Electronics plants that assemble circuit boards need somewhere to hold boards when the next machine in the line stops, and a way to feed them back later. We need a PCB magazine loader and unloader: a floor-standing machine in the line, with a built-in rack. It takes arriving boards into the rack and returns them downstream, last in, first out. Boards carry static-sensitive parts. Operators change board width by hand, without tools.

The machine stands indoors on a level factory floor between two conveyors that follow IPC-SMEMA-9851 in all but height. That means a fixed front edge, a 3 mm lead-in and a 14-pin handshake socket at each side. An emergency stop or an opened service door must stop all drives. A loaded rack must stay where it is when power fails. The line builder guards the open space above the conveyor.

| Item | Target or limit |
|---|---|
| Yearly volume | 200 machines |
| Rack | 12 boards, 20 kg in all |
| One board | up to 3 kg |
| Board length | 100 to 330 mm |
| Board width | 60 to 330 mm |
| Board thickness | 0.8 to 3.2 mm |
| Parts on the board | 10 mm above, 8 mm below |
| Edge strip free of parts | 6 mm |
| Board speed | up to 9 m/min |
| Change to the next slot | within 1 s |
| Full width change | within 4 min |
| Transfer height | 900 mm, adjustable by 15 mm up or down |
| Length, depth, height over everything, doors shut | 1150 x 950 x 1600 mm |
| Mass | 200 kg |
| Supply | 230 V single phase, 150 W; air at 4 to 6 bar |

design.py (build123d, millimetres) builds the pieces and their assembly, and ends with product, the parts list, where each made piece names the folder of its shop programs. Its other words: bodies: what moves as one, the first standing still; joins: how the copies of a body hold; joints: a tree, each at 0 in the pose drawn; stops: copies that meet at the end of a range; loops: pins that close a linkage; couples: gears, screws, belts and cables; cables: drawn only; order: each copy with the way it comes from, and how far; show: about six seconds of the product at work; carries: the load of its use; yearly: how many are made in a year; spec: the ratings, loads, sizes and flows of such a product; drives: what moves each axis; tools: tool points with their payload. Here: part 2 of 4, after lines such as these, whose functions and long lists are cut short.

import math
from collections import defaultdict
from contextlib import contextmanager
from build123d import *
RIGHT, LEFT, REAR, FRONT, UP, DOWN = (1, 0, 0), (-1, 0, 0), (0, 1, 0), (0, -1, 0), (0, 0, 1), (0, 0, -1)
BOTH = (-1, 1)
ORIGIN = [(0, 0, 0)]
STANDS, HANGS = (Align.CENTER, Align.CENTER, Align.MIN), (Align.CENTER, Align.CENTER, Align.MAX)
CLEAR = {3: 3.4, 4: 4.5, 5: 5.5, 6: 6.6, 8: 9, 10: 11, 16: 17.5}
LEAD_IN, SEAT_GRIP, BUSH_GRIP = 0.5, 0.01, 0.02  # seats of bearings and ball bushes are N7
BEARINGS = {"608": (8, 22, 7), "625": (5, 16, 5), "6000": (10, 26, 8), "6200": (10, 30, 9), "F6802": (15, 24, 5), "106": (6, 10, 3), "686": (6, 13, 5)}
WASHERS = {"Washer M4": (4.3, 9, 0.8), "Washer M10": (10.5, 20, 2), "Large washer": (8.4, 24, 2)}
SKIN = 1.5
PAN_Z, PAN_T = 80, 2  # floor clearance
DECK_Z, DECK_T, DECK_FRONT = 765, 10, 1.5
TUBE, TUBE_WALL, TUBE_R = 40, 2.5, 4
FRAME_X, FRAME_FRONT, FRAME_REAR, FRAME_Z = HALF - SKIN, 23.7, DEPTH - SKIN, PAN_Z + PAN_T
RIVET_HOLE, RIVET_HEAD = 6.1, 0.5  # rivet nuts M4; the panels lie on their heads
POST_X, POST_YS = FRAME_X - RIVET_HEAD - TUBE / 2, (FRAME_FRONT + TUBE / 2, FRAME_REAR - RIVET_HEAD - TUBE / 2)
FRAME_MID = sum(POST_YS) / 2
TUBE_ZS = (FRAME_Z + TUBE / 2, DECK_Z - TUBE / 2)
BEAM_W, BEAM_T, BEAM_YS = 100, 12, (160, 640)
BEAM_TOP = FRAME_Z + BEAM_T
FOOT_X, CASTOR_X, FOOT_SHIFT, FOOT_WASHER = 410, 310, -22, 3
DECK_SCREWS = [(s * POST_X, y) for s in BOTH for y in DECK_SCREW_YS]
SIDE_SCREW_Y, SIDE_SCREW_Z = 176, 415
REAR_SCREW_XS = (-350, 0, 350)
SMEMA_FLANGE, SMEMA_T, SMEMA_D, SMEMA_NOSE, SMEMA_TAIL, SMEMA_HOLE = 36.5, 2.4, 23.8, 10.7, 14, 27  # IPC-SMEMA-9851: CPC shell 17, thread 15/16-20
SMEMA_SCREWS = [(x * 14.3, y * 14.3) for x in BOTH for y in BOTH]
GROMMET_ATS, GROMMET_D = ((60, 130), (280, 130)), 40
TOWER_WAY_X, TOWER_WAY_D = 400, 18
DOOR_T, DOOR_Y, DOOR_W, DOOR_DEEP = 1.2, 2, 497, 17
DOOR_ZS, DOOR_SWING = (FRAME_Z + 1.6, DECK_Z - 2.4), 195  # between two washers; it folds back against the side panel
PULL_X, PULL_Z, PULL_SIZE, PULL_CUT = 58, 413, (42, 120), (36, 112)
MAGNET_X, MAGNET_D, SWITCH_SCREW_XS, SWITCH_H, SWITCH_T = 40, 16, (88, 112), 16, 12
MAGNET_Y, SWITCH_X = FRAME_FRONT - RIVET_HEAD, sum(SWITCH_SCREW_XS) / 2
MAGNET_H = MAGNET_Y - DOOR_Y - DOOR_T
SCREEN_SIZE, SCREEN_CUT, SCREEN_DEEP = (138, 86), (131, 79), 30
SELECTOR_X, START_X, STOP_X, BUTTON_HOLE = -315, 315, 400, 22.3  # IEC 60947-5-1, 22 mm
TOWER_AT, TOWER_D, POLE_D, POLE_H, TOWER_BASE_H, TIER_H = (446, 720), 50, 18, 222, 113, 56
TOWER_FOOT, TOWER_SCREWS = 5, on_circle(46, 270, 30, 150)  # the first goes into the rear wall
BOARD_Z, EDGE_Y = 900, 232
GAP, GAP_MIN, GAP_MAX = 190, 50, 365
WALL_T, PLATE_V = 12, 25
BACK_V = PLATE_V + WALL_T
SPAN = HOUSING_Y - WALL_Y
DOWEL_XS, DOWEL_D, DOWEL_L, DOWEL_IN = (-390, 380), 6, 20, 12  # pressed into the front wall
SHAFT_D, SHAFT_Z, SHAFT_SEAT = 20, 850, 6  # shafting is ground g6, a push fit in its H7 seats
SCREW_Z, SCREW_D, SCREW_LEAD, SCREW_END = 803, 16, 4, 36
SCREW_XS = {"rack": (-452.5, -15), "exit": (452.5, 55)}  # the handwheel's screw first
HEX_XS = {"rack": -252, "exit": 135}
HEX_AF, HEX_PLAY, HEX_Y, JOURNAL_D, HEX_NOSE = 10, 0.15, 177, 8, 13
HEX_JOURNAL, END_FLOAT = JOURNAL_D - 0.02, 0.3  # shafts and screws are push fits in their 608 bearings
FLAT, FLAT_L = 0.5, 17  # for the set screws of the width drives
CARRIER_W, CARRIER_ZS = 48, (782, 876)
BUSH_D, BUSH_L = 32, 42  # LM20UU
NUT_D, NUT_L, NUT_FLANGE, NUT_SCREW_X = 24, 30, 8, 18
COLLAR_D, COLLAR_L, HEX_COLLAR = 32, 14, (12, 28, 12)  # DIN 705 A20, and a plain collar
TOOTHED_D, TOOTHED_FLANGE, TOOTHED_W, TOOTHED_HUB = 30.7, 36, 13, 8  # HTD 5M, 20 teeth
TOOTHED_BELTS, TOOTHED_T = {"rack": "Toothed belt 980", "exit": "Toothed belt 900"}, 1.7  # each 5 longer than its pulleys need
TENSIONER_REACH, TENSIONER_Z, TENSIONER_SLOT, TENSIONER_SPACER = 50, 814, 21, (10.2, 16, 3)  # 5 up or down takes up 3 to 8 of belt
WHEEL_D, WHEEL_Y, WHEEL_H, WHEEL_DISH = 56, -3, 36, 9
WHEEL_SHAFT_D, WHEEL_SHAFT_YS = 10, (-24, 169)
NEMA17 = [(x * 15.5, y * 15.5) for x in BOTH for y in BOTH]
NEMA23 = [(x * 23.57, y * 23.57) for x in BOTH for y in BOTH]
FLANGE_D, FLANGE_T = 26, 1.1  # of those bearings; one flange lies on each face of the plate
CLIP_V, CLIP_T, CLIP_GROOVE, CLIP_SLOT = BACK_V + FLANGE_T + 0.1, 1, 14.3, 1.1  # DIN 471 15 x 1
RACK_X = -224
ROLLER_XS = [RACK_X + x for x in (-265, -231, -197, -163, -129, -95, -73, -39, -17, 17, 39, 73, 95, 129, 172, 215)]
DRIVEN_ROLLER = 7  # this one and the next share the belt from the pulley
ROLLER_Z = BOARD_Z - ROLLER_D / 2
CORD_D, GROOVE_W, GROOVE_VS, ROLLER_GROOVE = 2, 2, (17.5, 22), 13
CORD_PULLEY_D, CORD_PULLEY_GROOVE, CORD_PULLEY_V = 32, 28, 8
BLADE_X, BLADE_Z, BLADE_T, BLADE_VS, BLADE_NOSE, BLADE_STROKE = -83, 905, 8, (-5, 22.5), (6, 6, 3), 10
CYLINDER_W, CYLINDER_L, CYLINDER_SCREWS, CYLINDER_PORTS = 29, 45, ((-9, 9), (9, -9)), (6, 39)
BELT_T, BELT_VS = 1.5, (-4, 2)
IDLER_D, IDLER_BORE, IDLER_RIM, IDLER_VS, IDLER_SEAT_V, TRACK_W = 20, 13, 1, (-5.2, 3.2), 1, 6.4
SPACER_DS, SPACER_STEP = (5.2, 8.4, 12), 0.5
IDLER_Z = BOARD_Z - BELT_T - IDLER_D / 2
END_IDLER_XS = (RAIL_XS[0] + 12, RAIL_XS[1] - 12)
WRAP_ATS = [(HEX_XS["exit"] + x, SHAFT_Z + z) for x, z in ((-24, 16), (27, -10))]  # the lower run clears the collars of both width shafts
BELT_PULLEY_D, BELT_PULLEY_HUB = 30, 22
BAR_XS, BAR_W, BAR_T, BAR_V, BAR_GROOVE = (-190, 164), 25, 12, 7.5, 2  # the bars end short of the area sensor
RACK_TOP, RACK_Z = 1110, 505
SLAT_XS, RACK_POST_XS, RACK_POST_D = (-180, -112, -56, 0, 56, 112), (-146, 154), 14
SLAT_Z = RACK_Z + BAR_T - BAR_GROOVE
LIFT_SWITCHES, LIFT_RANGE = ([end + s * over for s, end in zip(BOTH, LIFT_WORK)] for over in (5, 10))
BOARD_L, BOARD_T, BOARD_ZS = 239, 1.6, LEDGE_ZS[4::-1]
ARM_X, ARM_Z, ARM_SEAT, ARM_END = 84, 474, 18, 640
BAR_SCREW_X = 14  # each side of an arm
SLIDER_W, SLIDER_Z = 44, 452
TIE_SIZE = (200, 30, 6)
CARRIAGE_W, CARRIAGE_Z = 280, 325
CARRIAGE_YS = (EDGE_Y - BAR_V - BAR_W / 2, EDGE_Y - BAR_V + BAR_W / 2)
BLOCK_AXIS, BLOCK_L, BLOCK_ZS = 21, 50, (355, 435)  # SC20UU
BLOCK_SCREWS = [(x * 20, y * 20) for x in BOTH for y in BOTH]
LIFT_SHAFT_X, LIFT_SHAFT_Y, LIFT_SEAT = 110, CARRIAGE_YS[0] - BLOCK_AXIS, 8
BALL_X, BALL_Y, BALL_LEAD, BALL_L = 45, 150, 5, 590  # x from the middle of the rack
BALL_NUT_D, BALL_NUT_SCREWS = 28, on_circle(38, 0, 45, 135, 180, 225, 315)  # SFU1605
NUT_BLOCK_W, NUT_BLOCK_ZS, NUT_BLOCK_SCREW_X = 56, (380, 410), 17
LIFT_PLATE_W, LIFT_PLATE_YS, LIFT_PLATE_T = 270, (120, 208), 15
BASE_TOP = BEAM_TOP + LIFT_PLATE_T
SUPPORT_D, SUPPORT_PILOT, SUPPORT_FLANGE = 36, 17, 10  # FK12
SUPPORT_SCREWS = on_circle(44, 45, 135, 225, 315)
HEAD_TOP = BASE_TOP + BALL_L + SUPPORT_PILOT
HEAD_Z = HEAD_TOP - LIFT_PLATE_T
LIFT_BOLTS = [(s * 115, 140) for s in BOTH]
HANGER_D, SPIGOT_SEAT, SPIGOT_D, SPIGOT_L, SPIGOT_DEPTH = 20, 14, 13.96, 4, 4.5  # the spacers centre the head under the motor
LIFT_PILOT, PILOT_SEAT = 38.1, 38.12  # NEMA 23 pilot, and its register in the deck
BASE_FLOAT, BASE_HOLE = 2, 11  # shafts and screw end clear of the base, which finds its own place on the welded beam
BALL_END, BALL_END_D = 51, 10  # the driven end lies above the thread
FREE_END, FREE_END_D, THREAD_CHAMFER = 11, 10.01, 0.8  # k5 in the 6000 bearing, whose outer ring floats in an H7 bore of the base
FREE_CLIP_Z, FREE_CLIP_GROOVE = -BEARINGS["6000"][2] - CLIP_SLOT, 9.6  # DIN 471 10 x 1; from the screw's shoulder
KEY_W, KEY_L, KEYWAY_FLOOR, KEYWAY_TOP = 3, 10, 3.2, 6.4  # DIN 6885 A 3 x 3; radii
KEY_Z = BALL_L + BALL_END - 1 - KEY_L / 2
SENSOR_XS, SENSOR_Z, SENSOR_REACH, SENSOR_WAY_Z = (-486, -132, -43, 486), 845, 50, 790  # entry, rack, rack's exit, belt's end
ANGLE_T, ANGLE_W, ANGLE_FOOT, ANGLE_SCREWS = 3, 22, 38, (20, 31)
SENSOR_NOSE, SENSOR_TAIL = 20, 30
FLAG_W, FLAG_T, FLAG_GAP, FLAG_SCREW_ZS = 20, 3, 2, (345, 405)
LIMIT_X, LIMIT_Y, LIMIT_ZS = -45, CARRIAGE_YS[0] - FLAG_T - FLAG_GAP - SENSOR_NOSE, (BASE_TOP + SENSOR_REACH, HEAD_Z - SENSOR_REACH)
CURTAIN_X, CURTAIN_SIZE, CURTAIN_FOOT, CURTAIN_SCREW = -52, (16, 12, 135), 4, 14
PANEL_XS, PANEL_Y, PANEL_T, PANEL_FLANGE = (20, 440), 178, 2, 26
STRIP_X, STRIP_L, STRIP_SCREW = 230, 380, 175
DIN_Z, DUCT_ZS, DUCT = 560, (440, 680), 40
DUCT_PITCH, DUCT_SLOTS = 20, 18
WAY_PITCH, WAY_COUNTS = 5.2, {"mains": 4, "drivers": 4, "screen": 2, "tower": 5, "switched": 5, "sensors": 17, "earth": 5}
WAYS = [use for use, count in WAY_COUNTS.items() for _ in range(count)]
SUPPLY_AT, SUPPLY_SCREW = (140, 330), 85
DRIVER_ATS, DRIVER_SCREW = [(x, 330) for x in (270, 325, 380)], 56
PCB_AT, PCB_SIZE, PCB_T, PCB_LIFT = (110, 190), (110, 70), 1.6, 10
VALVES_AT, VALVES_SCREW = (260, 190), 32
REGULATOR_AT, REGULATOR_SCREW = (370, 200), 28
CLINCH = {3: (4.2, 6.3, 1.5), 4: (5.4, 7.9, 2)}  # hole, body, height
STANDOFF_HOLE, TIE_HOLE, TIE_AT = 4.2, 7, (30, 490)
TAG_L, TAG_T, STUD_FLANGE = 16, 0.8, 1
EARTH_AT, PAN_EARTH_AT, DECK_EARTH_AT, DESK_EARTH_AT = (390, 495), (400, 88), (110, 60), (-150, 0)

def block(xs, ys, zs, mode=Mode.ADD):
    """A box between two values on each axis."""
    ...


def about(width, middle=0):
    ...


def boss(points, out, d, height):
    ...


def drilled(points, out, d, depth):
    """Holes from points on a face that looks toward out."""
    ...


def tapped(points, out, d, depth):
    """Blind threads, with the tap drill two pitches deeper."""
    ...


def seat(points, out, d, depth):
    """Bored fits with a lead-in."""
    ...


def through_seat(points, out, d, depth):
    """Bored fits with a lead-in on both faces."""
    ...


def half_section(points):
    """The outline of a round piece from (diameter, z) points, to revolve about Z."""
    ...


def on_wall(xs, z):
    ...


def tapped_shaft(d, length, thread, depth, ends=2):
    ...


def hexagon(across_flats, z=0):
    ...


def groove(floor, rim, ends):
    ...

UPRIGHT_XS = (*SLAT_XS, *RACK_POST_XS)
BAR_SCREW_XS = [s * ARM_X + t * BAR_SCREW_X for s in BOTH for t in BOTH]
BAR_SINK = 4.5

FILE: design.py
def make_rack_slider():
    top = RACK_Z - ARM_Z
    with BuildPart() as slider:
        block(about(SLIDER_W), (SLIDER_Z - ARM_Z, top), about(BUSH_L))
        fillet(slider.edges().filter_by(Axis.Z).group_by(Axis.Y)[0], 10)
        seat([(0, 0, BUSH_L / 2)], UP, BUSH_D - BUSH_GRIP, BUSH_L)
        tapped([(s * BAR_SCREW_X, top, 0) for s in BOTH], REAR, 5, 10)
    return slider.part


def make_rack_arm():
    return tapped_shaft(SHAFT_D, ARM_END - CARRIAGE_YS[1] + ARM_SEAT, 8, 18)


def make_lift_shaft():
    return tapped_shaft(SHAFT_D, HEAD_Z - BASE_TOP + 2 * LIFT_SEAT, 8, 18, ends=1)


def make_arm_tie():
    with BuildPart() as tie:
        with BuildSketch():
            SlotOverall(*TIE_SIZE[:2])
        extrude(amount=TIE_SIZE[2])
        drilled([(s * ARM_X, 0) for s in BOTH], DOWN, CLEAR[8], TIE_SIZE[2])
    return tie.part


def block_screws():
    """x, z of the screws of the four housed bushes."""
    return [(s * LIFT_SHAFT_X + x, z + dz) for s in BOTH for z in BLOCK_ZS for x, dz in BLOCK_SCREWS]


def make_carriage():
    """The rear face lies on y = 0."""
    arms = on_wall((-ARM_X, ARM_X), ARM_Z)
    with BuildPart() as carriage:
        block(about(CARRIAGE_W), (-BAR_W, 0), (CARRIAGE_Z, RACK_Z))
        fillet(carriage.edges().filter_by(Axis.Y), 5)
        seat(arms, REAR, SHAFT_D, ARM_SEAT)
        drilled(arms + on_wall([BALL_X + s * NUT_BLOCK_SCREW_X for s in BOTH], sum(NUT_BLOCK_ZS) / 2), REAR, CLEAR[8], BAR_W)
        drilled([(x, 0, z) for x, z in block_screws()], REAR, CLEAR[6], BAR_W)
        tapped([(x, -BAR_W / 2, RACK_Z) for x in BAR_SCREW_XS], UP, 5, 10)
        tapped([(LIMIT_X, -BAR_W, z) for z in FLAG_SCREW_ZS], FRONT, 4, 11)
    return carriage.part


def make_lift_flag():
    """A steel strip: each end reaches its sensor between the last slot and the collars."""
    with BuildPart() as flag:
        block(about(FLAG_W), [z - lift for z, lift in zip(LIMIT_ZS, LIFT_SWITCHES)], (0, FLAG_T))
        fillet(flag.edges().filter_by(Axis.Z), 2)
        drilled([(0, z) for z in FLAG_SCREW_ZS], DOWN, CLEAR[4], FLAG_T)
    return flag.part


def make_nut_block():
    height, reach = NUT_BLOCK_ZS[1] - NUT_BLOCK_ZS[0], CARRIAGE_YS[0] - BALL_Y
    with BuildPart() as bracket:
        block(about(NUT_BLOCK_W), (-NUT_BLOCK_W / 2, reach), (0, height))
        fillet(bracket.edges().filter_by(Axis.Z).group_by(Axis.Y)[0], 12)
        seat(ORIGIN, DOWN, BALL_NUT_D, height)
        tapped(BALL_NUT_SCREWS, DOWN, 5, 12)
        tapped([(s * NUT_BLOCK_SCREW_X, reach, height / 2) for s in BOTH], REAR, 8, 18)
    return bracket.part


def lift_plate():
    with BuildPart() as plate:
        block(about(LIFT_PLATE_W), LIFT_PLATE_YS, (0, LIFT_PLATE_T))
        fillet(plate.edges().filter_by(Axis.Z), 6)
    return plate.part


def make_lift_base():
    with BuildPart() as base:
        add(lift_plate())
        seat([(s * LIFT_SHAFT_X, LIFT_SHAFT_Y, LIFT_PLATE_T) for s in BOTH], UP, SHAFT_D, LIFT_SEAT + BASE_FLOAT)
        through_seat([(BALL_X, BALL_Y, LIFT_PLATE_T)], UP, BEARINGS["6000"][1], LIFT_PLATE_T)
        drilled(LIFT_BOLTS, DOWN, BASE_HOLE, LIFT_PLATE_T)
        drilled([(LIMIT_X, LIMIT_Y - drop) for drop in ANGLE_SCREWS], DOWN, 4, LIFT_PLATE_T)
    return base.part


def make_lift_head():
    shafts = [(s * LIFT_SHAFT_X, LIFT_SHAFT_Y) for s in BOTH]
    with BuildPart() as head:
        add(lift_plate())
        seat(shafts, DOWN, SHAFT_D, LIFT_SEAT)
        drilled(shafts + LIFT_BOLTS, DOWN, CLEAR[8], LIFT_PLATE_T)
        through_seat([(BALL_X, BALL_Y)], DOWN, SUPPORT_D, LIFT_PLATE_T)
        seat([(x, y, LIFT_PLATE_T) for x, y in LIFT_BOLTS], UP, SPIGOT_SEAT, SPIGOT_DEPTH)
        drilled([(BALL_X + x, BALL_Y + y) for x, y in SUPPORT_SCREWS], DOWN, 4, LIFT_PLATE_T)
        drilled([(LIMIT_X, LIMIT_Y - drop) for drop in ANGLE_SCREWS], DOWN, 4, LIFT_PLATE_T)
    return head.part


def make_head_spacer():
    """A pillar with a spigot on each end, for the head and for the deck."""
    length = DECK_Z - HEAD_TOP
    with BuildPart() as spacer:
        boss([(0, 0, -SPIGOT_L)], UP, SPIGOT_D, length + 2 * SPIGOT_L)
        chamfer(spacer.edges().filter_by(GeomType.CIRCLE), LEAD_IN)
        Cylinder(HANGER_D / 2, length, align=STANDS)
        tapped([(0, 0, -SPIGOT_L)], DOWN, 8, 19)
        tapped([(0, 0, length + SPIGOT_L)], UP, 8, 19)
    return spacer.part


# ---------------------------------------------------------------- standard parts

CAP_HEAD = {3: (5.5, 2.5), 4: (7, 3), 5: (8.5, 4), 6: (10, 5), 8: (13, 6), 10: (16, 8)}  # head, key


def socket(across_flats, z, depth):
    extrude(hexagon(across_flats, z), -depth, mode=Mode.SUBTRACT)


def make_cap_screw(d, length):
    head, key = CAP_HEAD[d]
    with BuildPart() as screw:
        Cylinder(head / 2, d, align=STANDS)
        Cylinder(d / 2, length, align=HANGS)
        socket(key, d, d / 2)
    return screw.part


def make_button_screw(d, length):
    with BuildPart() as screw:
        Cylinder(0.95 * d, 0.55 * d, align=STANDS)
        fillet(screw.edges().sort_by(Axis.Z)[-1], 0.48 * d)
        Cylinder(d / 2, length, align=HANGS)
        socket(0.6 * d, 0.55 * d, 0.3 * d)
    return screw.part


def make_low_screw(d, length):
    """Its head stays under the edge strip of the board."""
    with BuildPart() as screw:
        Cylinder(4.25, 1.5, align=STANDS)
        Cylinder(d / 2, length, align=HANGS)
        socket(3, 1.5, 2)
    return screw.part


def make_set_screw(d, length):
    with BuildPart() as screw:
        Cylinder(d / 2, length, align=HANGS)
        socket(d / 2, 0, 2)
    return screw.part


def make_shoulder_screw(d, length):
    with BuildPart() as screw:
        Cylinder(5, 4.5, align=STANDS)
        Cylinder(d / 2, length, align=HANGS)
        Cylinder(2.5, length + 9.5, align=HANGS)
        socket(3, 4.5, 2.4)
    return screw.part


def ring(bore, outside, length):
    with BuildPart() as part:
        Cylinder(outside / 2, length, align=STANDS)
        Hole(bore / 2)
    return part.part


def nut(d, across_flats, height):
    with BuildPart() as part:
        extrude(hexagon(across_flats), height)
        Hole(d / 2)
    return part.part


def make_foot_nut():
    return nut(16, 24, 14.8)


def make_foot_washer():
    return ring(17, 30, FOOT_WASHER)


def make_sensor_nut():
    return nut(12, 18, 6)


def make_bulkhead_nut():
    return nut(16, 20, 4)


def make_tensioner_nut():
    return nut(10, 16, 8.4)


def make_washer(name):
    return ring(*WASHERS[name])


def make_tensioner_spacer():
    return ring(*TENSIONER_SPACER)


def make_dowel_pin():
    with BuildPart() as pin:
        Cylinder(DOWEL_D / 2, DOWEL_L, align=STANDS)
        chamfer(pin.edges().filter_by(GeomType.CIRCLE), 0.6)
    return pin.part


def make_parallel_key():
    with BuildPart() as key:
        with BuildSketch():
            SlotOverall(KEY_L, KEY_W)
        extrude(amount=KEY_W)
    return key.part


def circlip(groove_d, flank, lug, across_lugs, gap):
    floor = groove_d / 2
    with BuildPart() as clip:
        with BuildSketch():
            with Locations((0, 0.4)):
                Circle(floor + flank)
            Rectangle(across_lugs, floor + lug, align=(Align.CENTER, Align.MAX))
            Circle(floor + lug, mode=Mode.INTERSECT)
            Circle(floor, mode=Mode.SUBTRACT)
            Rectangle(gap, groove_d, align=(Align.CENTER, Align.MAX), mode=Mode.SUBTRACT)
        extrude(amount=CLIP_T)
    return clip.part


def make_circlip():
    return circlip(CLIP_GROOVE, flank=1.8, lug=3.6, across_lugs=10, gap=3.3)


def make_small_circlip():
    return circlip(FREE_CLIP_GROOVE, flank=1.4, lug=3.3, across_lugs=8.4, gap=2.4)


def make_inner_ring(size):
    bore, outside, width = BEARINGS[size]
    return ring(bore, bore + 0.32 * (outside - bore), width)


def make_outer_ring(size):
    bore, outside, width = BEARINGS[size]
    return ring(bore + 0.32 * (outside - bore) + 0.5, outside, width)


def make_flanged_ring():
    """The outer ring of an F6802; its shield lies 0.3 below the flange's face."""
    with BuildPart() as part:
        add(make_outer_ring("F6802"))
        add(ring(BEARINGS["F6802"][1] - 1, FLANGE_D, FLANGE_T))
        drilled(ORIGIN, DOWN, 22, 0.3)
    return part.part


def make_tread_ring():
    """The outer ring of a 686; its shield lies 0.3 below the face that looks at the axle's head."""
    with BuildPart() as part:
        add(make_outer_ring("686"))
        drilled(ORIGIN, DOWN, 11.7, 0.3)
    return part.part


def make_ball_bush():
    return ring(SHAFT_D + 0.04, BUSH_D, BUSH_L)


def make_long_spacer():
    return ring(*SPACER_DS[:2], PLATE_V - IDLER_SEAT_V)


def make_door_washer():
    return ring(6.4, 12, DOOR_ZS[0] - FRAME_Z)


def hub(bore, outside, length, screw, heights):
    """A ring with radial set screw holes toward +y."""
    with BuildPart() as part:
        add(ring(bore, outside, length))
        chamfer(part.edges().filter_by(GeomType.CIRCLE), LEAD_IN)
        drilled([(0, outside / 2, z) for z in heights], REAR, screw, outside / 2)
    return part.part


# bore, outside, length, set screw, its heights
HUBS = {
    "Shaft collar": (SHAFT_D, COLLAR_D, COLLAR_L, 6, (COLLAR_L / 2,)),
    "Hexagon collar": (*HEX_COLLAR, 6, (HEX_COLLAR[2] / 2,)),
    "Small coupling": (5, 20, 25, 4, (6, 19)),
    "Large coupling": (8, 25, 30, 4, (9, 24)),
    "Rigid coupling": (8, 20, 30, 4, (7, 23)),
}


def make_shaft_collar():
    return hub(*HUBS["Shaft collar"])


def make_hexagon_collar():
    return hub(*HUBS["Hexagon collar"])


def coupling(name, upper_bore):
    length = HUBS[name][2]
    with BuildPart() as part:
        add(hub(*HUBS[name]))
        drilled([(0, 0, length)], UP, upper_bore, length / 2)
    return part.part


def make_small_coupling():
    return coupling("Small coupling", JOURNAL_D)


def make_large_coupling():
    length = HUBS["Large coupling"][2]
    with BuildPart() as part:
        add(coupling("Large coupling", BALL_END_D))
        block(about(KEY_W), (0, KEYWAY_TOP), (length / 2, length), Mode.SUBTRACT)
    return part.part


def make_rigid_coupling():
    return coupling("Rigid coupling", WHEEL_SHAFT_D)


def make_slot_nut():
    with BuildPart() as part:
        Box(17, 10.6, 5, align=HANGS)
        Box(17, 5.9, 0.9, align=STANDS)
        Hole(2.5)
    return part.part


def make_standoff():
    return ring(3, STANDOFF_HOLE, PANEL_T + PCB_LIFT)


def make_clinch_nut(d):
    hole, body, height = CLINCH[d]
    with BuildPart() as part:
        Cylinder(body / 2, height, align=STANDS)
        Cylinder(hole / 2, 0.9, align=HANGS)
        Hole(d / 2)
    return part.part


def make_rivet_nut():
    with BuildPart() as part:
        Cylinder(6.9 / 2, RIVET_HEAD, align=STANDS)
        Cylinder(RIVET_HOLE / 2, 10, align=HANGS)
        Hole(2)
        drilled([(0, 0, RIVET_HEAD)], UP, 4.7, 6)
    return part.part


def make_flange_nut():
    with BuildPart() as part:
        add(nut(4, 7, 4.6))
        add(ring(4, 10, 1))
    return part.part


def make_pivot_nut():
    with BuildPart() as part:
        add(nut(5, 8, 4.7))
        add(ring(5, 7.2, 6.2))
    return part.part


def make_earth_stud():
    with BuildPart() as stud:
        Cylinder(6, STUD_FLANGE, align=STANDS)
        Cylinder(2, 10, align=STANDS)
    return stud.part


def make_earth_tag():
    with BuildPart() as tag:
        add(ring(4.3, 8, TAG_T))
        block((3, 14), about(4), (0, TAG_T))
        block((8, TAG_L), about(4), (0, 4))
    return tag.part


# ---------------------------------------------------------------- bought units

def make_levelling_foot():
    with BuildPart() as foot:
        revolve(half_section([(0, 0), (80, 0), (80, 6), (30, 18), (16, 18), (16, 120), (0, 120)]), Axis.Z)
        extrude(hexagon(17, 18), 10)
    return foot.part


def make_castor():
    """It hangs clear of the floor while the machine stands on its feet."""
    with BuildPart() as castor:
        Cylinder(5, 13, align=STANDS)
        Cylinder(18, 14, align=HANGS)
        with BuildSketch(Plane.YZ):
            Polygon((-14, -14), (10, -45), (22, -45), (16, -14), align=None)
        extrude(amount=13, both=True)
        boss([(-10, 16, -39)], RIGHT, 40, 20)
    return castor.part


def make_door_magnet():
    with BuildPart() as magnet:
        Cylinder(MAGNET_D / 2, MAGNET_H, align=STANDS)
        Cylinder(2, 12, align=HANGS)
    return magnet.part


def make_door_switch():
    """The shut door presses the plunger in by 4; it switches at 2 and bottoms at 6."""
    with BuildPart() as switch:
        Box(34, SWITCH_H, SWITCH_T, align=STANDS)
        Cylinder(3, MAGNET_H, align=STANDS)
        drilled([(x - SWITCH_X, 0) for x in SWITCH_SCREW_XS], DOWN, CLEAR[4], SWITCH_T)
    return switch.part


def make_door_pull():
    wide, high = PULL_CUT[0] - 0.3, PULL_CUT[1] - 0.3
    with BuildPart() as pull:
        with BuildSketch():
            RectangleRounded(*PULL_SIZE, 3)
        extrude(amount=2.5)
        Box(wide, high, 14, align=HANGS)
        with BuildSketch(Plane.XZ):  # barbs behind the door's skin
            Polygon((-wide / 2 - 0.6, -DOOR_T), (-wide / 2, -5), (wide / 2, -5), (wide / 2 + 0.6, -DOOR_T), align=None)
        extrude(amount=20, both=True)
        block(about(wide - 3), about(high - 8), (-12.5, 2.5), Mode.SUBTRACT)
    return pull.part


def snap_in(bore, flange):
    """A plastic bush or plug that clips into a 12.7 hole in the skin."""
    with BuildPart() as part:
        revolve(half_section([(10.1, -6), (12, -6), (13.4, -SKIN), (12.6, -SKIN), (12.6, 0), (flange, 0), (flange - 1, 1.5), (bore, 1.5), (bore, 0), (10.1, -1)]), Axis.Z)
    return part.part


def make_clip_bush():
    return snap_in(10.1, 18)


def make_hole_plug():
    return snap_in(0, 17)


def grommet(bore, hole, panel):
    with BuildPart() as part:
        revolve(half_section([(bore, -panel - 1.5), (hole + 3, -panel - 1.5), *groove(hole, hole + 3, (-panel, 0)), (hole + 3, 1.5), (bore, 1.5)]), Axis.Z)
    return part.part


def make_deck_grommet():
    return grommet(GROMMET_D - 5, GROMMET_D, DECK_T)


def make_cable_sleeve():
    with BuildPart() as sleeve:
        Cylinder(TOWER_WAY_D / 2 + 3, 1.5, align=STANDS)
        Cylinder(TOWER_WAY_D / 2 + 0.2, DECK_T + TUBE + 2, align=HANGS)
        Hole(TOWER_WAY_D / 2 - 1.5)
    return sleeve.part


def make_wall_grommet():
    return grommet(5.5, CLEAR[8], WALL_T)


def make_small_grommet():
    return grommet(4, 7, SKIN)


def bulkhead(thread, across_flats, bore, height, tail):
    with BuildPart() as part:
        extrude(hexagon(across_flats), 4)
        Cylinder(across_flats / 2 - 0.5, height, align=STANDS)
        chamfer(part.edges().sort_by(Axis.Z)[-1], 1.5)
        Cylinder(thread / 2, tail, align=HANGS)
        Hole(bore / 2)
    return part.part


def make_mains_gland():
    return bulkhead(16, 20, 8, 22, 8)


def make_air_inlet():
    return bulkhead(16, 19, 8, 12, 20)


def make_smema_socket():
    face = SMEMA_T + SMEMA_NOSE
    contacts = [(4 * (k - (count - 1) / 2), y) for count, y in ((3, -6), (4, -2), (4, 2), (3, 6)) for k in range(count)]
    with BuildPart() as part:
        with BuildSketch():
            RectangleRounded(SMEMA_FLANGE, SMEMA_FLANGE, 3)
        extrude(amount=SMEMA_T)
        boss([(0, 0, -SMEMA_TAIL)], UP, SMEMA_D, SMEMA_TAIL + face)
        drilled([(0, 0, face)], UP, 19.5, SMEMA_NOSE - 2)
        block(about(2), (9, 10.5), (SMEMA_T + 2, face), Mode.SUBTRACT)  # keyway
        drilled([(x, y, SMEMA_T + 2) for x, y in contacts], UP, 1.6, 8)
        drilled(SMEMA_SCREWS, DOWN, 3.8, SMEMA_T)
    return part.part


def make_handwheel():
    with BuildPart() as wheel:
        revolve(half_section([(0, 0), (32, 0), (34, 16), (WHEEL_D, 20), (WHEEL_D, WHEEL_H), (46, WHEEL_H), (44, WHEEL_H - WHEEL_DISH), (0, WHEEL_H - WHEEL_DISH)]), Axis.Z)
        fillet(wheel.edges().filter_by(GeomType.CIRCLE).group_by(SortBy.RADIUS)[-1], 3.5)
        drilled(ORIGIN, DOWN, WHEEL_SHAFT_D, WHEEL_Y - WHEEL_SHAFT_YS[0])
        drilled([(0, 17, 8)], REAR, 4, 17)
    return wheel.part


def make_handwheel_grip():
    with BuildPart() as grip:
        Cylinder(6, 40, align=STANDS)
        fillet(grip.edges().sort_by(Axis.Z)[-1], 4)
    return grip.part


def make_lead_screw():
    with BuildPart() as screw:
        boss([(0, 0, -SCREW_END)], UP, JOURNAL_D, SPAN + 2 * SCREW_END)
        for ends in ((-SCREW_END, FLAT_L - SCREW_END), (SPAN + SCREW_END - FLAT_L, SPAN + SCREW_END)):
            block(about(JOURNAL_D), (-JOURNAL_D, FLAT - JOURNAL_D / 2), ends, Mode.SUBTRACT)
        boss(ORIGIN, UP, 11.5, SPAN - END_FLOAT)
        boss([(0, 0, 3)], UP, SCREW_D, SPAN - 6)
    return screw.part


def make_lead_nut():
    with BuildPart() as part:
        with BuildSketch():
            SlotOverall(CARRIER_W, 28)
        extrude(amount=NUT_FLANGE)
        Cylinder(NUT_D / 2 - 0.02, NUT_L, align=HANGS)
        Hole(SCREW_D / 2)
        drilled([(s * NUT_SCREW_X, 0) for s in BOTH], DOWN, CLEAR[5], NUT_FLANGE)
    return part.part


def make_toothed_pulley():
    top = TOOTHED_W + TOOTHED_HUB
    with BuildPart() as pulley:
        track = groove(TOOTHED_D, TOOTHED_FLANGE, about(10, TOOTHED_W / 2))
        revolve(half_section([(JOURNAL_D, 0), (TOOTHED_FLANGE, 0), *track, (TOOTHED_FLANGE, TOOTHED_W), (22, TOOTHED_W), (22, top), (JOURNAL_D, top)]), Axis.Z)
        drilled([(0, 11, top - TOOTHED_HUB / 2)], REAR, 4, 11)
    return pulley.part


def belt_line(wheels, lift):
    """The closed line that runs anticlockwise round wheels (x, y, radius), lift off the belt's inside; a negative radius lies outside the loop."""
    circles = [(Vector(x, y), r + lift) for x, y, r in wheels]
    runs = []
    for (a, ra), (b, rb) in zip(circles, circles[1:] + circles[:1]):
        normal = (b - a).normalized().rotate(Axis.Z, -math.degrees(math.acos((ra - rb) / (b - a).length)))
        runs.append((a + normal * ra, b + normal * rb))
    with BuildLine() as path:
        for (start, end), (onward, _) in zip(runs, runs[1:] + runs[:1]):
            Line(start, end)
            TangentArc(end, onward, tangent=end - start)
    return path.wire()


def flat_belt(wheels, thickness, width):
    with BuildPart() as belt:
        extrude(Face(belt_line(wheels, thickness), [belt_line(wheels, 0)]), width / 2, both=True)
    return belt.part


def round_belt(wheels):
    path = belt_line(wheels, CORD_D / 2)
    with BuildPart() as belt:
        with BuildSketch(Plane(path @ 0, UP, path % 0)):
            Circle(CORD_D / 2)
        sweep(path=path)
    return belt.part


def make_toothed_belt(section):
    left, right = sorted(SCREW_XS[section])
    tensioner = (TENSIONER_REACH, TENSIONER_Z - SCREW_Z, -BEARINGS["6200"][1] / 2 - TOOTHED_T)
    return flat_belt([(0, 0, TOOTHED_D / 2), (right - left, 0, TOOTHED_D / 2), tensioner], TOOTHED_T, 9)


def make_conveyor_belt():
    """The pulley lies outside the loop, so the endless belt slips on from the side."""
    idlers = [(x, IDLER_Z, IDLER_D / 2) for x in END_IDLER_XS[::-1]] + [(x, z, IDLER_D / 2) for x, z in WRAP_ATS]
    wheels = [*idlers[:3], (HEX_XS["exit"], SHAFT_Z, -BELT_PULLEY_D / 2 - BELT_T), idlers[3]]
    return flat_belt([(x - HEX_XS["exit"], z - SHAFT_Z, r) for x, z, r in wheels], BELT_T, BELT_VS[1] - BELT_VS[0])


def make_roller_belt(centres):
    return round_belt([(0, 0, ROLLER_GROOVE / 2), (centres, 0, ROLLER_GROOVE / 2)])


def make_roller_drive_belt():
    rollers = [(ROLLER_XS[DRIVEN_ROLLER + k] - HEX_XS["rack"], ROLLER_Z - SHAFT_Z, ROLLER_GROOVE / 2) for k in (1, 0)]
    return round_belt([(0, 0, CORD_PULLEY_GROOVE / 2), *rollers])


def make_ball_screw():
    with BuildPart() as screw:
        boss(ORIGIN, UP, 16, BALL_L)
        chamfer(screw.edges().sort_by(Axis.Z)[0], THREAD_CHAMFER)  # the shoulder touches the inner ring only
        boss([(0, 0, BALL_L)], UP, 12, 36)
        boss([(0, 0, BALL_L)], UP, BALL_END_D, BALL_END)
        boss(ORIGIN, DOWN, FREE_END_D, FREE_END)
        chamfer(screw.edges().sort_by(Axis.Z)[0], LEAD_IN)
        with BuildSketch(Plane.XY.offset(FREE_CLIP_Z)):
            Circle(FREE_END_D)
            Circle(FREE_CLIP_GROOVE / 2, mode=Mode.SUBTRACT)
        extrude(amount=CLIP_SLOT, mode=Mode.SUBTRACT)
        with BuildSketch(Plane((0, -KEYWAY_FLOOR, KEY_Z), UP, FRONT)):
            SlotOverall(KEY_L, KEY_W)
        extrude(amount=KEY_W, mode=Mode.SUBTRACT)
    return screw.part

def make_ball_nut():
    with BuildPart() as part:
        Cylinder(24, 10, align=HANGS)
        Box(48, 40, 10, align=HANGS, mode=Mode.INTERSECT)
        Cylinder(BALL_NUT_D / 2 - 0.01, 40, align=STANDS)
        Hole(8)
        drilled(BALL_NUT_SCREWS, UP, CLEAR[5], 10)
    return part.part


def make_screw_support():
    with BuildPart() as support:
        Box(44, 44, SUPPORT_FLANGE, align=STANDS)
        chamfer(support.edges().filter_by(Axis.Z), 4)
        Cylinder(SUPPORT_D / 2 - 0.01, SUPPORT_PILOT, align=HANGS)
        Hole(10.05)
        drilled(SUPPORT_SCREWS, DOWN, CLEAR[4], SUPPORT_FLANGE)
    return support.part


def make_support_sleeve():
    """Inner rings, spacers and lock nut of the support."""
    with BuildPart() as sleeve:
        boss([(0, 0, -SUPPORT_PILOT)], UP, 20, SUPPORT_PILOT + SUPPORT_FLANGE + 0.1)
        extrude(hexagon(21, SUPPORT_FLANGE + 0.1), 8)
        Hole(6)
    return sleeve.part


def make_housed_bush():
    with BuildPart() as part:
        with BuildSketch(Plane.XZ):
            Polygon((0, 0), (27, 0), (27, 35), (14, 35), (11, 41), (0, 41), align=None)
            mirror(about=Plane.YZ)
            with Locations((0, BLOCK_AXIS)):
                Circle(SHAFT_D / 2 + 0.02, mode=Mode.SUBTRACT)
        extrude(amount=BLOCK_L / 2, both=True)
        drilled(BLOCK_SCREWS, DOWN, 6, 12)
    return part.part


def make_conveyor_motor():
    with BuildPart() as motor:
        Box(42.3, 42.3, 48, align=HANGS)
        chamfer(motor.edges().filter_by(Axis.Z), 4.5)
        Cylinder(11, 2, align=STANDS)
        block(about(16), (-27, -21), (-47, -39))  # keyed socket
        drilled([(0, 0, 2)], UP, 5.1, 42)
        drilled(NEMA17, UP, 3, 4.5)
    return motor.part


def motor_shaft(d, length):
    with BuildPart() as shaft:
        boss([(0, 0, length)], DOWN, d, length + 39.8)
        block(about(d), (d / 2 - 0.5, d), (length - 15, length), Mode.SUBTRACT)
    return shaft.part


def make_conveyor_motor_shaft():
    return motor_shaft(5, 24)


def make_lift_motor():
    with BuildPart() as motor:
        Box(56.4, 56.4, 76, align=HANGS)
        with Locations(*[(x, y, -5) for x, y in NEMA23]):
            Box(10, 10, 71, align=HANGS, mode=Mode.SUBTRACT)
        boss([(0, 0, -76)], DOWN, 52, 38)  # spring brake
        Cylinder(LIFT_PILOT / 2, 1.6, align=STANDS)
        block((28, 36), about(20), (-74, -62))  # keyed socket
        drilled([(0, 0, 2)], UP, 8.1, 42)
        drilled(NEMA23, UP, 5.1, 5)
    return motor.part


def make_lift_motor_shaft():
    return motor_shaft(8, 21)


def make_blade_cylinder():
    with BuildPart() as body:
        Box(CYLINDER_W, CYLINDER_W, CYLINDER_L, align=HANGS)
        fillet(body.edges().filter_by(Axis.Z), 3)
        socket(7.05, 0, 15)
        drilled([(0, 0, -15)], UP, 16, 8 + BLADE_STROKE)
        drilled([(x, s * y) for x, y in CYLINDER_SCREWS for s in BOTH], UP, 3.3, CYLINDER_L)
        drilled([(CYLINDER_W / 2, 0, -z) for z in CYLINDER_PORTS], RIGHT, 5, 4.5)
    return body.part


def make_blade_piston():
    out = BACK_V - BLADE_VS[1]
    with BuildPart() as piston:
        extrude(hexagon(7, -15), 15 + out)
        boss([(0, 0, -15)], DOWN, 15.9, 8)
        drilled([(0, 0, out)], UP, 4, 10)
    return piston.part


def make_throttle_elbow():
    with BuildPart() as elbow:
        Cylinder(2.5, 4, align=HANGS)
        extrude(hexagon(8), 4)
        boss([(0, 0, 4)], UP, 10.5, 14)
        boss([(0, 0, 18)], UP, 5, 6)
        boss([(0, 0, 12)], RIGHT, 9.5, 18.5)
        drilled([(18.5, 0, 12)], RIGHT, 4, 12)
    return elbow.part


def make_board_sensor():
    with BuildPart() as sensor:
        boss([(0, 0, -SENSOR_TAIL)], UP, 12, SENSOR_TAIL + SENSOR_NOSE)
        drilled([(0, 0, SENSOR_NOSE)], UP, 9, 0.5)
    return sensor.part


def make_lift_sensor():
    with BuildPart() as sensor:
        boss([(0, 0, -SENSOR_TAIL)], UP, 12, SENSOR_TAIL + SENSOR_NOSE)
    return sensor.part


def make_area_sensor():
    wide, deep, high = CURTAIN_SIZE
    with BuildPart() as sensor:
        Box(wide, deep, high, align=STANDS)
        fillet(sensor.edges().filter_by(Axis.Z), 2)
        block(about(6), about(1, -deep / 2), (10, high - 6), Mode.SUBTRACT)  # window
        Box(2 * CURTAIN_SCREW + 10, deep, CURTAIN_FOOT, align=STANDS)
        drilled([(s * CURTAIN_SCREW, 0) for s in BOTH], DOWN, CLEAR[4], CURTAIN_FOOT)
    return sensor.part


def make_touchscreen():
    with BuildPart() as screen:
        with BuildSketch():
            RectangleRounded(*SCREEN_SIZE, 4)
        extrude(amount=5)
        chamfer(screen.edges().group_by(Axis.Z)[-1], 1.5)
        Box(SCREEN_CUT[0] - 0.6, SCREEN_CUT[1] - 0.6, SCREEN_DEEP, align=HANGS)
        block(about(98), about(56), (3.5, 5), Mode.SUBTRACT)
        drilled([(s * 55, 0, -SCREEN_DEEP) for s in BOTH], DOWN, 4, 8)
    return screen.part


def make_screen_glass():
    with BuildPart() as glass:
        block(about(98), about(56), (3.5, 4.5))
    return glass.part


def make_screen_clamp():
    edge = SCREEN_CUT[0] / 2 + 1
    with BuildPart() as clamp:
        block((48, edge + 2), about(20), (-SCREEN_DEEP - 2, -SCREEN_DEEP))
        block((edge, edge + 2), about(20), (-SCREEN_DEEP, -SKIN))
        drilled([(55, 0, -SCREEN_DEEP)], UP, CLEAR[4], 2)
    return clamp.part


def operator():
    """Bezel and threaded barrel of a 22 mm control."""
    with BuildPart() as part:
        revolve(half_section([(0, -16), (22, -16), (22, 0), (29.5, 0), (29.5, 7), (26, 9), (0, 9)]), Axis.Z)
    return part.part


def make_start_bezel():
    return operator()


def make_selector_bezel():
    return operator()


def make_stop_collar():
    return operator()


def make_start_button():
    with BuildPart() as button:
        boss([(0, 0, 9)], UP, 24, 3)
        fillet(button.edges().sort_by(Axis.Z)[-1], 1.5)
    return button.part


def make_selector_knob():
    with BuildPart() as knob:
        block(about(7), about(26), (9, 25))
        fillet(knob.edges().group_by(Axis.Z)[-1], 2)
        boss([(0, 0, 9)], UP, 22, 4)
    return knob.part


def make_stop_mushroom():
    with BuildPart() as head:
        boss([(0, 0, 18)], UP, 40, 14)
        fillet(head.edges().sort_by(Axis.Z)[-1], 7)
        boss([(0, 0, 9)], UP, 22, 9)
    return head.part


def make_stop_ring():
    return ring(BUTTON_HOLE, 60, 1)


def make_contact_block():
    with BuildPart() as part:
        Cylinder(15, 18, align=HANGS)
        block(about(30), about(38), (-45, -18))
        drilled(ORIGIN, UP, 22, 17)
    return part.part


def make_cable_saddle():
    with BuildPart() as saddle:
        Box(10, 16, 14, align=HANGS)
        block(about(10), about(10), (-12, -9), Mode.SUBTRACT)
        drilled(ORIGIN, UP, 4, 8)
    return saddle.part


def make_tower_pole():
    with BuildPart() as pole:
        revolve(half_section([(14, -3), (POLE_D - 0.6, -3), (POLE_D - 0.6, 0), (56, 0), (56, TOWER_FOOT), (36, TOWER_FOOT), (28, 9), (26, 22), (POLE_D, 22), (POLE_D, POLE_H), (14, POLE_H)]), Axis.Z)
        drilled(TOWER_SCREWS, DOWN, CLEAR[4], TOWER_FOOT)
    return pole.part


def make_tower_base():
    with BuildPart() as base:
        Cylinder(TOWER_D / 2, TOWER_BASE_H, align=STANDS)
        chamfer(base.edges().sort_by(Axis.Z)[0], 3)
        with Locations((0, 0, 80), (0, 0, 93)), PolarLocations(TOWER_D / 2, 8):  # buzzer openings
            Box(10, 13, 8, mode=Mode.SUBTRACT)
        with Locations((0, 0, 103)):  # seam of the top ring
            add(ring(TOWER_D - 1.6, TOWER_D + 1, 1.5), mode=Mode.SUBTRACT)
    return base.part


def lamp_tier():
    with BuildPart() as tier:
        Cylinder(TOWER_D / 2, TIER_H, align=STANDS)
        chamfer(tier.edges().filter_by(GeomType.CIRCLE), 1)
    return tier.part


def make_green_tier():
    return lamp_tier()


def make_amber_tier():
    return lamp_tier()


def make_red_tier():
    return lamp_tier()


def make_tower_cap():
    with BuildPart() as cap:
        Cylinder(TOWER_D / 2, 8, align=STANDS)
        fillet(cap.edges().sort_by(Axis.Z)[-1], 5)
    return cap.part


def top_hat(screw):
    """IEC 60715 rail, 35 x 7.5, with a screw that far to each side."""
    ends = about(2 * screw + 30)
    with BuildPart() as rail:
        block(ends, about(27), (0, 7.5))
        block(ends, about(35), (6.5, 7.5))
        block(ends, about(25), (1, 7.5), Mode.SUBTRACT)
        drilled([(s * screw, 0) for s in BOTH], DOWN, CLEAR[4], 1)
    return rail.part


def make_din_rail():
    return top_hat(STRIP_SCREW)


def make_supply_rail():
    return top_hat(SUPPLY_SCREW)


def rail_device(wide, high, deep, poles):
    """A case with a terminal step above and below, and a foot that clips round the top hat rail."""
    step = 0.7 * deep
    with BuildPart() as case:
        block(about(wide), about(high), (4, step))
        block(about(wide), about(high - 30), (step, deep))
        block(about(wide), about(35), (6.5, 7.5), Mode.SUBTRACT)
        block(about(wide), about(34), (4, 6.5), Mode.SUBTRACT)
        with Locations((0, 0, step)), GridLocations(wide / poles, high - 15, poles, 2):
            Cylinder(2, 4, align=HANGS, mode=Mode.SUBTRACT)
    return case.part


def make_breaker():
    with BuildPart() as breaker:
        add(rail_device(36, 80, 72, 2))
        block(about(32), (0, 8), (72, 82))
    return breaker.part


def make_plc():
    return rail_device(100, 90, 79, 15)


def make_terminal_row():
    return rail_device(len(WAYS) * WAY_PITCH, 50, 58, len(WAYS))


def make_wiring_duct():
    with BuildPart() as duct:
        Box(STRIP_L, DUCT, DUCT, align=STANDS)
        block(about(STRIP_L), about(DUCT - 3), (2, DUCT), Mode.SUBTRACT)
        with Locations((0, 0, 10)), GridLocations(DUCT_PITCH, 0, DUCT_SLOTS, 1):
            Box(DUCT_PITCH / 2, DUCT, DUCT, align=STANDS, mode=Mode.SUBTRACT)
        drilled([(s * STRIP_SCREW, 0) for s in BOTH], DOWN, CLEAR[4], 2)
    return duct.part


def make_power_supply():
    return rail_device(105, 90, 58.5, 8)


def make_control_supply():
    return rail_device(35, 90, 58.5, 4)


def make_safety_relay():
    return rail_device(22.5, 100, 112, 4)


def make_stepper_driver():
    with BuildPart() as driver:
        Box(34, 122, 3, align=STANDS)
        Box(34, 100, 76, align=STANDS)
        for y in (-24, 24):  # keyed plugs: power and motor, signals
            block(about(12), about(36, y), (76, 86))
        drilled([(0, s * DRIVER_SCREW) for s in BOTH], DOWN, CLEAR[4], 3)
    return driver.part


def make_valve_island():
    with BuildPart() as island:
        Box(76, 40, 3, align=STANDS)
        Box(52, 58, 24, align=STANDS)
        for s in BOTH:
            block(about(18, s * 10), (-28, 28), (24, 51))
            block(about(17, s * 10), (-68, -28), (26, 60))  # coil and plug
        drilled([(s * 10, t * 9, 51) for s in BOTH for t in BOTH], UP, 4, 10)
        drilled([(26, 0, 13)], RIGHT, 8, 10)
        drilled([(s * VALVES_SCREW, 0) for s in BOTH], DOWN, CLEAR[4], 3)
    return island.part


def make_filter_regulator():
    with BuildPart() as unit:
        Box(68, 30, 3, align=STANDS)
        Box(40, 36, 48, align=STANDS)
        boss([(0, 18, 26)], REAR, 30, 38)  # knob
        boss([(0, -18, 26)], FRONT, 34, 62)  # bowl
        boss([(0, 0, 48)], UP, 34, 18)  # gauge
        for s in BOTH:
            drilled([(s * 20, 0, 26)], (s, 0, 0), 8, 10)
        drilled([(s * REGULATOR_SCREW, 0) for s in BOTH], DOWN, CLEAR[4], 3)
    return unit.part


def make_work_board():
    with BuildPart() as board:
        Box(BOARD_L, GAP - 0.4, BOARD_T, align=STANDS)
    return board.part


# ---------------------------------------------------------------- where each copy goes, in the order of assembly

PLACES, BODIES, JOINS = defaultdict(list), defaultdict(list, frame=[]), []
JOINTS, COUPLES, LOOPS, STOPS = [], [], [], []
ORDER = []
BENCHES = [ORDER]
KNOWN = {}  # copies that later steps refer to


def at(point, z=UP, x=None):
    """The place whose z axis points along z."""
    return Plane(point, x or (REAR if z[0] else RIGHT), z).location


def rail_y(side, v=0):
    """Side -1 is the fixed front rail, 1 the moving rear rail."""
    return EDGE_Y + GAP * (side > 0) + side * v


def on_rail(side, x, z, v=0):
    """Upright, with its y axis outward."""
    return at((x, rail_y(side, v), z), UP, (side, 0, 0))


def on_axle(side, x, z, v=0):
    """With its z axis outward."""
    return at((x, rail_y(side, v), z), (0, side, 0))


def rail_body(side, section):
    return f"{section} rail" if side > 0 else "frame"


def side_name(side):
    return "rear" if side > 0 else "front"


def place(piece, where, body="frame"):
    PLACES[piece].append(where)
    name = f"{piece}-{len(PLACES[piece])}"
    BODIES[body].append(name)
    return name


def fit(names, way, travel):
    BENCHES[-1].append({"put": names, "from": [round(v, 5) for v in way], "travel": travel})


def put(piece, places, way=None, travel=60, body="frame"):
    """One step of the order: copies that come in from way, or along their own z axis."""
    names = [place(piece, where, body) for where in places]
    fit(names, way or Plane(places[0]).z_dir, travel)
    return names


def put_one(piece, where=Location(), way=None, travel=60, body="frame"):
    return put(piece, [where], way, travel, body)[0]


def reached_from(*moves):
    """The rest of the way out, for the last step."""
    step = BENCHES[-1][-1]
    if moves:
        step["path"] = [list(Vector(step.pop("from")) * step.pop("travel")), *map(list, moves)]


def lay(piece, where, body):
    """An endless belt is stretched over its wheels."""
    name = place(piece, where, body)
    BENCHES[-1].append({"put": [name], "in_place": "wound"})
    return name


@contextmanager
def group(name, way, travel):
    """What is put within is built on the bench, and then fitted as one."""
    BENCHES.append([])
    yield
    steps = BENCHES.pop()
    BENCHES[-1].append({"group": name, "steps": steps})
    fit([f"@{name}"], way, travel)


def join(kind, first, *others):
    JOINS.extend([first, other, kind] for other in others)


def screws(kind, d, length, points, out, body="frame", within=Location()):
    """Those in the lift, rails and drives, like all set and axle screws, go in with medium thread locker."""
    return put(f"{kind} screw M{d}x{length}", [within * at(p, out) for p in points], None, length + 8, body)


def set_screw(d, where, height, radius, body, *way_out):
    """Its tip bears on a shaft, or its flat, at that radius."""
    length = {3: 5, 4: 5, 6: 6}[d]
    put(f"Set screw M{d}x{length}", [where * at((0, radius + length, height), REAR)], None, 16, body)
    reached_from(*way_out)


def put_hub(piece, where, way, travel, radii, body="frame"):
    name = put_one(piece, where, way, travel, body)
    tighten(piece, where, radii, body)
    return name


def tighten(piece, where, radii, body, *way_out):
    for height, radius in zip(HUBS[piece][4], radii):
        set_screw(HUBS[piece][3], where, height, radius, body, *way_out)


def put_bearing(size, where, way, housing, outer_body, inner_body):
    outer, inner = place(f"Outer ring {size}", where, outer_body), place(f"Inner ring {size}", where, inner_body)
    fit([outer, inner], way, 20)
    join("press", outer, housing)
    return inner


def joint(name, kind, on, moves, point, axis, **more):
    JOINTS.append({"name": name, "type": kind, "on": on, "moves": moves, "at": list(point), "axis": list(axis), **more})


def rivet_nuts(tube, points, out):
    join("crimp", tube, *put("Rivet nut", [at(p, out) for p in points], travel=20))


def put_earth(host, where, body="frame"):
    """A welded stud, masked for coating, with its tag and a toothed nut."""
    join("weld", host, put_one("Earth stud", where, body=body))
    KNOWN["earth", host] = where * Pos(0, 0, STUD_FLANGE), body
    put_one("Earth tag", where * Pos(0, 0, STUD_FLANGE), body=body)
    put_one("Flange nut", where * Pos(0, 0, STUD_FLANGE + TAG_T), body=body)


def weld_frame():
    pan = put_one("Floor pan", Pos(0, 0, PAN_Z))
    posts = put("Post", [at((s * POST_X, y, FRAME_Z), UP, (s, 0, 0)) for y in POST_YS for s in BOTH])
    join("weld", pan, *posts)  # MIG; the frame is coated after welding
    for z in TUBE_ZS:
        join("weld", put_one("Front rail", Pos(0, POST_YS[0], z), FRONT), *posts[:2])
        join("weld", put_one("Rear rail", Pos(0, POST_YS[1], z), REAR), *posts[2:])
        for k, s in enumerate(BOTH):
            join("weld", put_one("Side rail", at((s * POST_X, FRAME_MID, z), (0, 0, s), (s, 0, 0)), (s, 0, 0)), *posts[k::2])
    for y, piece in zip(BEAM_YS, ("Front beam", "Rear beam")):
        join("weld", put_one(piece, Pos(0, y, FRAME_Z)), "Side rail-1", "Side rail-2")
    for x, y in DECK_SCREWS:
        join("weld", put_one("Deck lug", Pos(x, y, DECK_Z - TUBE), DOWN), f"Side rail-{3 + (x > 0)}")
    put_earth(pan, Pos(*PAN_EARTH_AT, FRAME_Z))
    for k, s in enumerate(BOTH):
        face, out = s * (POST_X + TUBE / 2), (s, 0, 0)
        for n, (y, z) in enumerate(zip(POST_YS, TUBE_ZS)):
            rivet_nuts(posts[2 * n + k], [(face, y, SIDE_SCREW_Z)], out)
            rivet_nuts(f"Side rail-{2 * n + k + 1}", [(face, FRAME_MID + t * SIDE_SCREW_Y, z) for t in BOTH], out)
    for n, (z, xs) in enumerate(zip(TUBE_ZS, ([MAGNET_X], [MAGNET_X, *SWITCH_SCREW_XS])), 1):
        rivet_nuts(f"Front rail-{n}", [(s * x, FRAME_FRONT, z) for s in BOTH for x in xs], FRONT)
        rivet_nuts(f"Rear rail-{n}", [(x, FRAME_REAR - RIVET_HEAD, z) for x in REAR_SCREW_XS], REAR)
    put("Castor", [Pos(s * CASTOR_X, y + FOOT_SHIFT, PAN_Z) for s in BOTH for y in BEAM_YS], DOWN, 20)
    for k, (x, y) in enumerate((s * FOOT_X, y + FOOT_SHIFT) for s in BOTH for y in BEAM_YS):
        with group(f"foot {k + 1}", DOWN, 50):
            put_one("Levelling foot", Pos(x, y, 0))
            put_one("Foot nut", at((x, y, PAN_Z - FOOT_WASHER), DOWN), UP)
            put_one("Foot washer", at((x, y, PAN_Z), DOWN), UP)


def build_carriage():
    front, rear = CARRIAGE_YS
    put_one("Carriage", Pos(RACK_X, rear, 0), body="lift")
    put("Housed bush", [at((RACK_X + s * LIFT_SHAFT_X, front, z), FRONT) for z in BLOCK_ZS for s in BOTH], body="lift")
    screws("Cap", 6, 35, [(RACK_X + x, rear, z) for x, z in block_screws()], REAR, "lift")
    put_one("Lift flag", at((RACK_X + LIMIT_X, front, 0), FRONT), body="lift")
    screws("Cap", 4, 12, [(RACK_X + LIMIT_X, front - FLAG_T, z) for z in FLAG_SCREW_ZS], FRONT, "lift")
    arm_xs = [RACK_X + s * ARM_X for s in BOTH]
    put("Rack arm", [at((x, rear - ARM_SEAT, ARM_Z), REAR) for x in arm_xs], body="lift")
    screws("Cap", 8, 20, [(x, front, ARM_Z) for x in arm_xs], FRONT, "lift")
    nut_at = Pos(RACK_X + BALL_X, BALL_Y, NUT_BLOCK_ZS[0])
    put_one("Nut block", nut_at, FRONT, body="lift")
    screws("Cap", 8, 40, [(RACK_X + BALL_X + s * NUT_BLOCK_SCREW_X, rear, sum(NUT_BLOCK_ZS) / 2) for s in BOTH], REAR, "lift")
    with group("ball screw", DOWN, 400):
        shoulder = Pos(RACK_X + BALL_X, BALL_Y, BASE_TOP)
        screw, below = place("Ball screw", shoulder, "lift screw"), shoulder * at((0, 0, 0), DOWN)
        fit([screw, place("Ball nut", nut_at, "lift")], UP, 60)
        inner = place("Inner ring 6000", below, "lift screw")
        fit([place("Outer ring 6000", below), inner], DOWN, 20)  # a tube presses on the inner ring; the screw's other end stands on the anvil
        join("press", inner, screw)
        join("snap", put_one("Small circlip", shoulder * Pos(0, 0, FREE_CLIP_Z), DOWN, 15, "lift screw"), screw)
    screws("Cap", 5, 20, [(x, y, -10) for x, y in BALL_NUT_SCREWS], DOWN, "lift", nut_at)
    for k, x in enumerate(arm_xs):
        with group(f"rack slider {k + 1}", REAR, 260):
            where = at((x, rail_y(1, BAR_V), ARM_Z), FRONT)
            join("press", put_one("Rack slider", where, body="rack rear"), put_one("Ball bush", where * Pos(0, 0, -BUSH_L / 2), body="rack rear"))
    put_one("Arm tie", at((RACK_X, ARM_END, ARM_Z), REAR), body="lift")
    screws("Cap", 8, 20, [(x, ARM_END + TIE_SIZE[2], ARM_Z) for x in arm_xs], REAR, "lift")


def put_sensor(piece, where):
    put_one("Sensor bracket", where, Plane(where).y_dir)
    screws("Cap", 4, 12, [(0, ANGLE_T, -drop) for drop in ANGLE_SCREWS], REAR, within=where)
    put_one(piece, where * Pos(0, SENSOR_REACH))
    put_one("Sensor nut", where * Pos(0, SENSOR_REACH))


def lift_bolts(length, z, out):
    """Two screws M8 with their washers, on a face at that height."""
    points = [Vector(RACK_X + x, y, z) for x, y in LIFT_BOLTS]
    put("Large washer", [at(p, out) for p in points], travel=20)
    screws("Cap", 8, length, [p + Vector(out) * WASHERS["Large washer"][2] for p in points], out)


def build_lift():
    ball_x, shaft_xs = RACK_X + BALL_X, [RACK_X + s * LIFT_SHAFT_X for s in BOTH]
    collars = lambda z: [put_hub("Shaft collar", at((x, LIFT_SHAFT_Y, z), UP, LEFT), UP, HEAD_TOP - z, [SHAFT_D / 2]) for x in shaft_xs]
    with group("lift base", UP, 700):
        put_one("Lift base", Pos(RACK_X, 0, BEAM_TOP))
        put_sensor("Lift sensor", at((RACK_X + LIMIT_X, LIMIT_Y, BASE_TOP), REAR, LEFT))
    put("Lift shaft", [Pos(x, LIFT_SHAFT_Y, BASE_TOP - LIFT_SEAT) for x in shaft_xs])
    lower = collars(BLOCK_ZS[0] - BLOCK_L / 2 + LIFT_RANGE[0] - COLLAR_L)
    with group("carriage", UP, 700):  # the screw's bearing slides into the greased bore of the base
        build_carriage()
    upper = collars(BLOCK_ZS[1] + BLOCK_L / 2 + LIFT_RANGE[1])
    with group("lift head", UP, 130):
        put_one("Lift head", Pos(RACK_X, 0, HEAD_Z))
        put_sensor("Lift sensor", at((RACK_X + LIMIT_X, LIMIT_Y, HEAD_Z), REAR))
        put("Head spacer", [Pos(RACK_X + x, y, HEAD_TOP) for x, y in LIFT_BOLTS])
        lift_bolts(25, HEAD_Z, DOWN)
    screws("Cap", 8, 20, [(x, LIFT_SHAFT_Y, HEAD_TOP) for x in shaft_xs], UP)
    top = Pos(ball_x, BALL_Y, HEAD_TOP)
    fit([place("Screw support", top), place("Support sleeve", top, "lift screw")], UP, 60)
    screws("Cap", 4, 20, [(x, y, SUPPORT_FLANGE) for x, y in SUPPORT_SCREWS], UP, within=top)
    put_one("Parallel key", at((ball_x, BALL_Y - KEYWAY_FLOOR, BASE_TOP + KEY_Z), FRONT, UP), travel=20, body="lift screw")
    joint("lift", "slide", "frame", "lift", (shaft_xs[0], LIFT_SHAFT_Y, BLOCK_ZS[0]), UP, range=LIFT_RANGE)
    joint("lift screw", "hinge", "frame", "lift screw", (ball_x, BALL_Y, HEAD_TOP), UP)
    COUPLES.append({"follows": "lift screw", "drive": "lift", "ratio": -360 / BALL_LEAD, "between": ["Ball screw-1", "Ball nut-1"], "unit": True})
    STOPS.append({"joint": "lift", "at": LIFT_RANGE[0], "between": ["Housed bush-1", lower[0]]})
    STOPS.append({"joint": "lift", "at": LIFT_RANGE[1], "between": ["Housed bush-3", upper[0]]})


RACK_BODY = {-1: "lift", 1: "rack rear"}


def build_rack_side(side):
    body, y = RACK_BODY[side], rail_y(side, BAR_V)
    with group(f"{side_name(side)} rack side", UP, 300):
        put_one("Bottom bar", Pos(RACK_X, y, RACK_Z), body=body)
        KNOWN["slats", side] = put("Slat", [on_rail(side, RACK_X + x, SLAT_Z, BAR_V) for x in SLAT_XS], body=body)
        put("Rack post", [Pos(RACK_X + x, y, SLAT_Z) for x in RACK_POST_XS], body=body)
        screws("Cap", 4, 16, [(RACK_X + x, y, RACK_Z + BAR_SINK) for x in UPRIGHT_XS], DOWN, body)
    screws("Cap", 5, 20, [(RACK_X + x, y, RACK_Z + BAR_T) for x in BAR_SCREW_XS], UP, body)


def close_rack_side(side):
    body, y = RACK_BODY[side], rail_y(side, BAR_V)
    put_one("Top bar", at((RACK_X, y, RACK_TOP), DOWN), UP, body=body)
    screws("Cap", 4, 16, [(RACK_X + x, y, RACK_TOP - BAR_SINK) for x in UPRIGHT_XS], UP, body)


def on_panel(x, z, out=0):
    return x, PANEL_Y - out, z
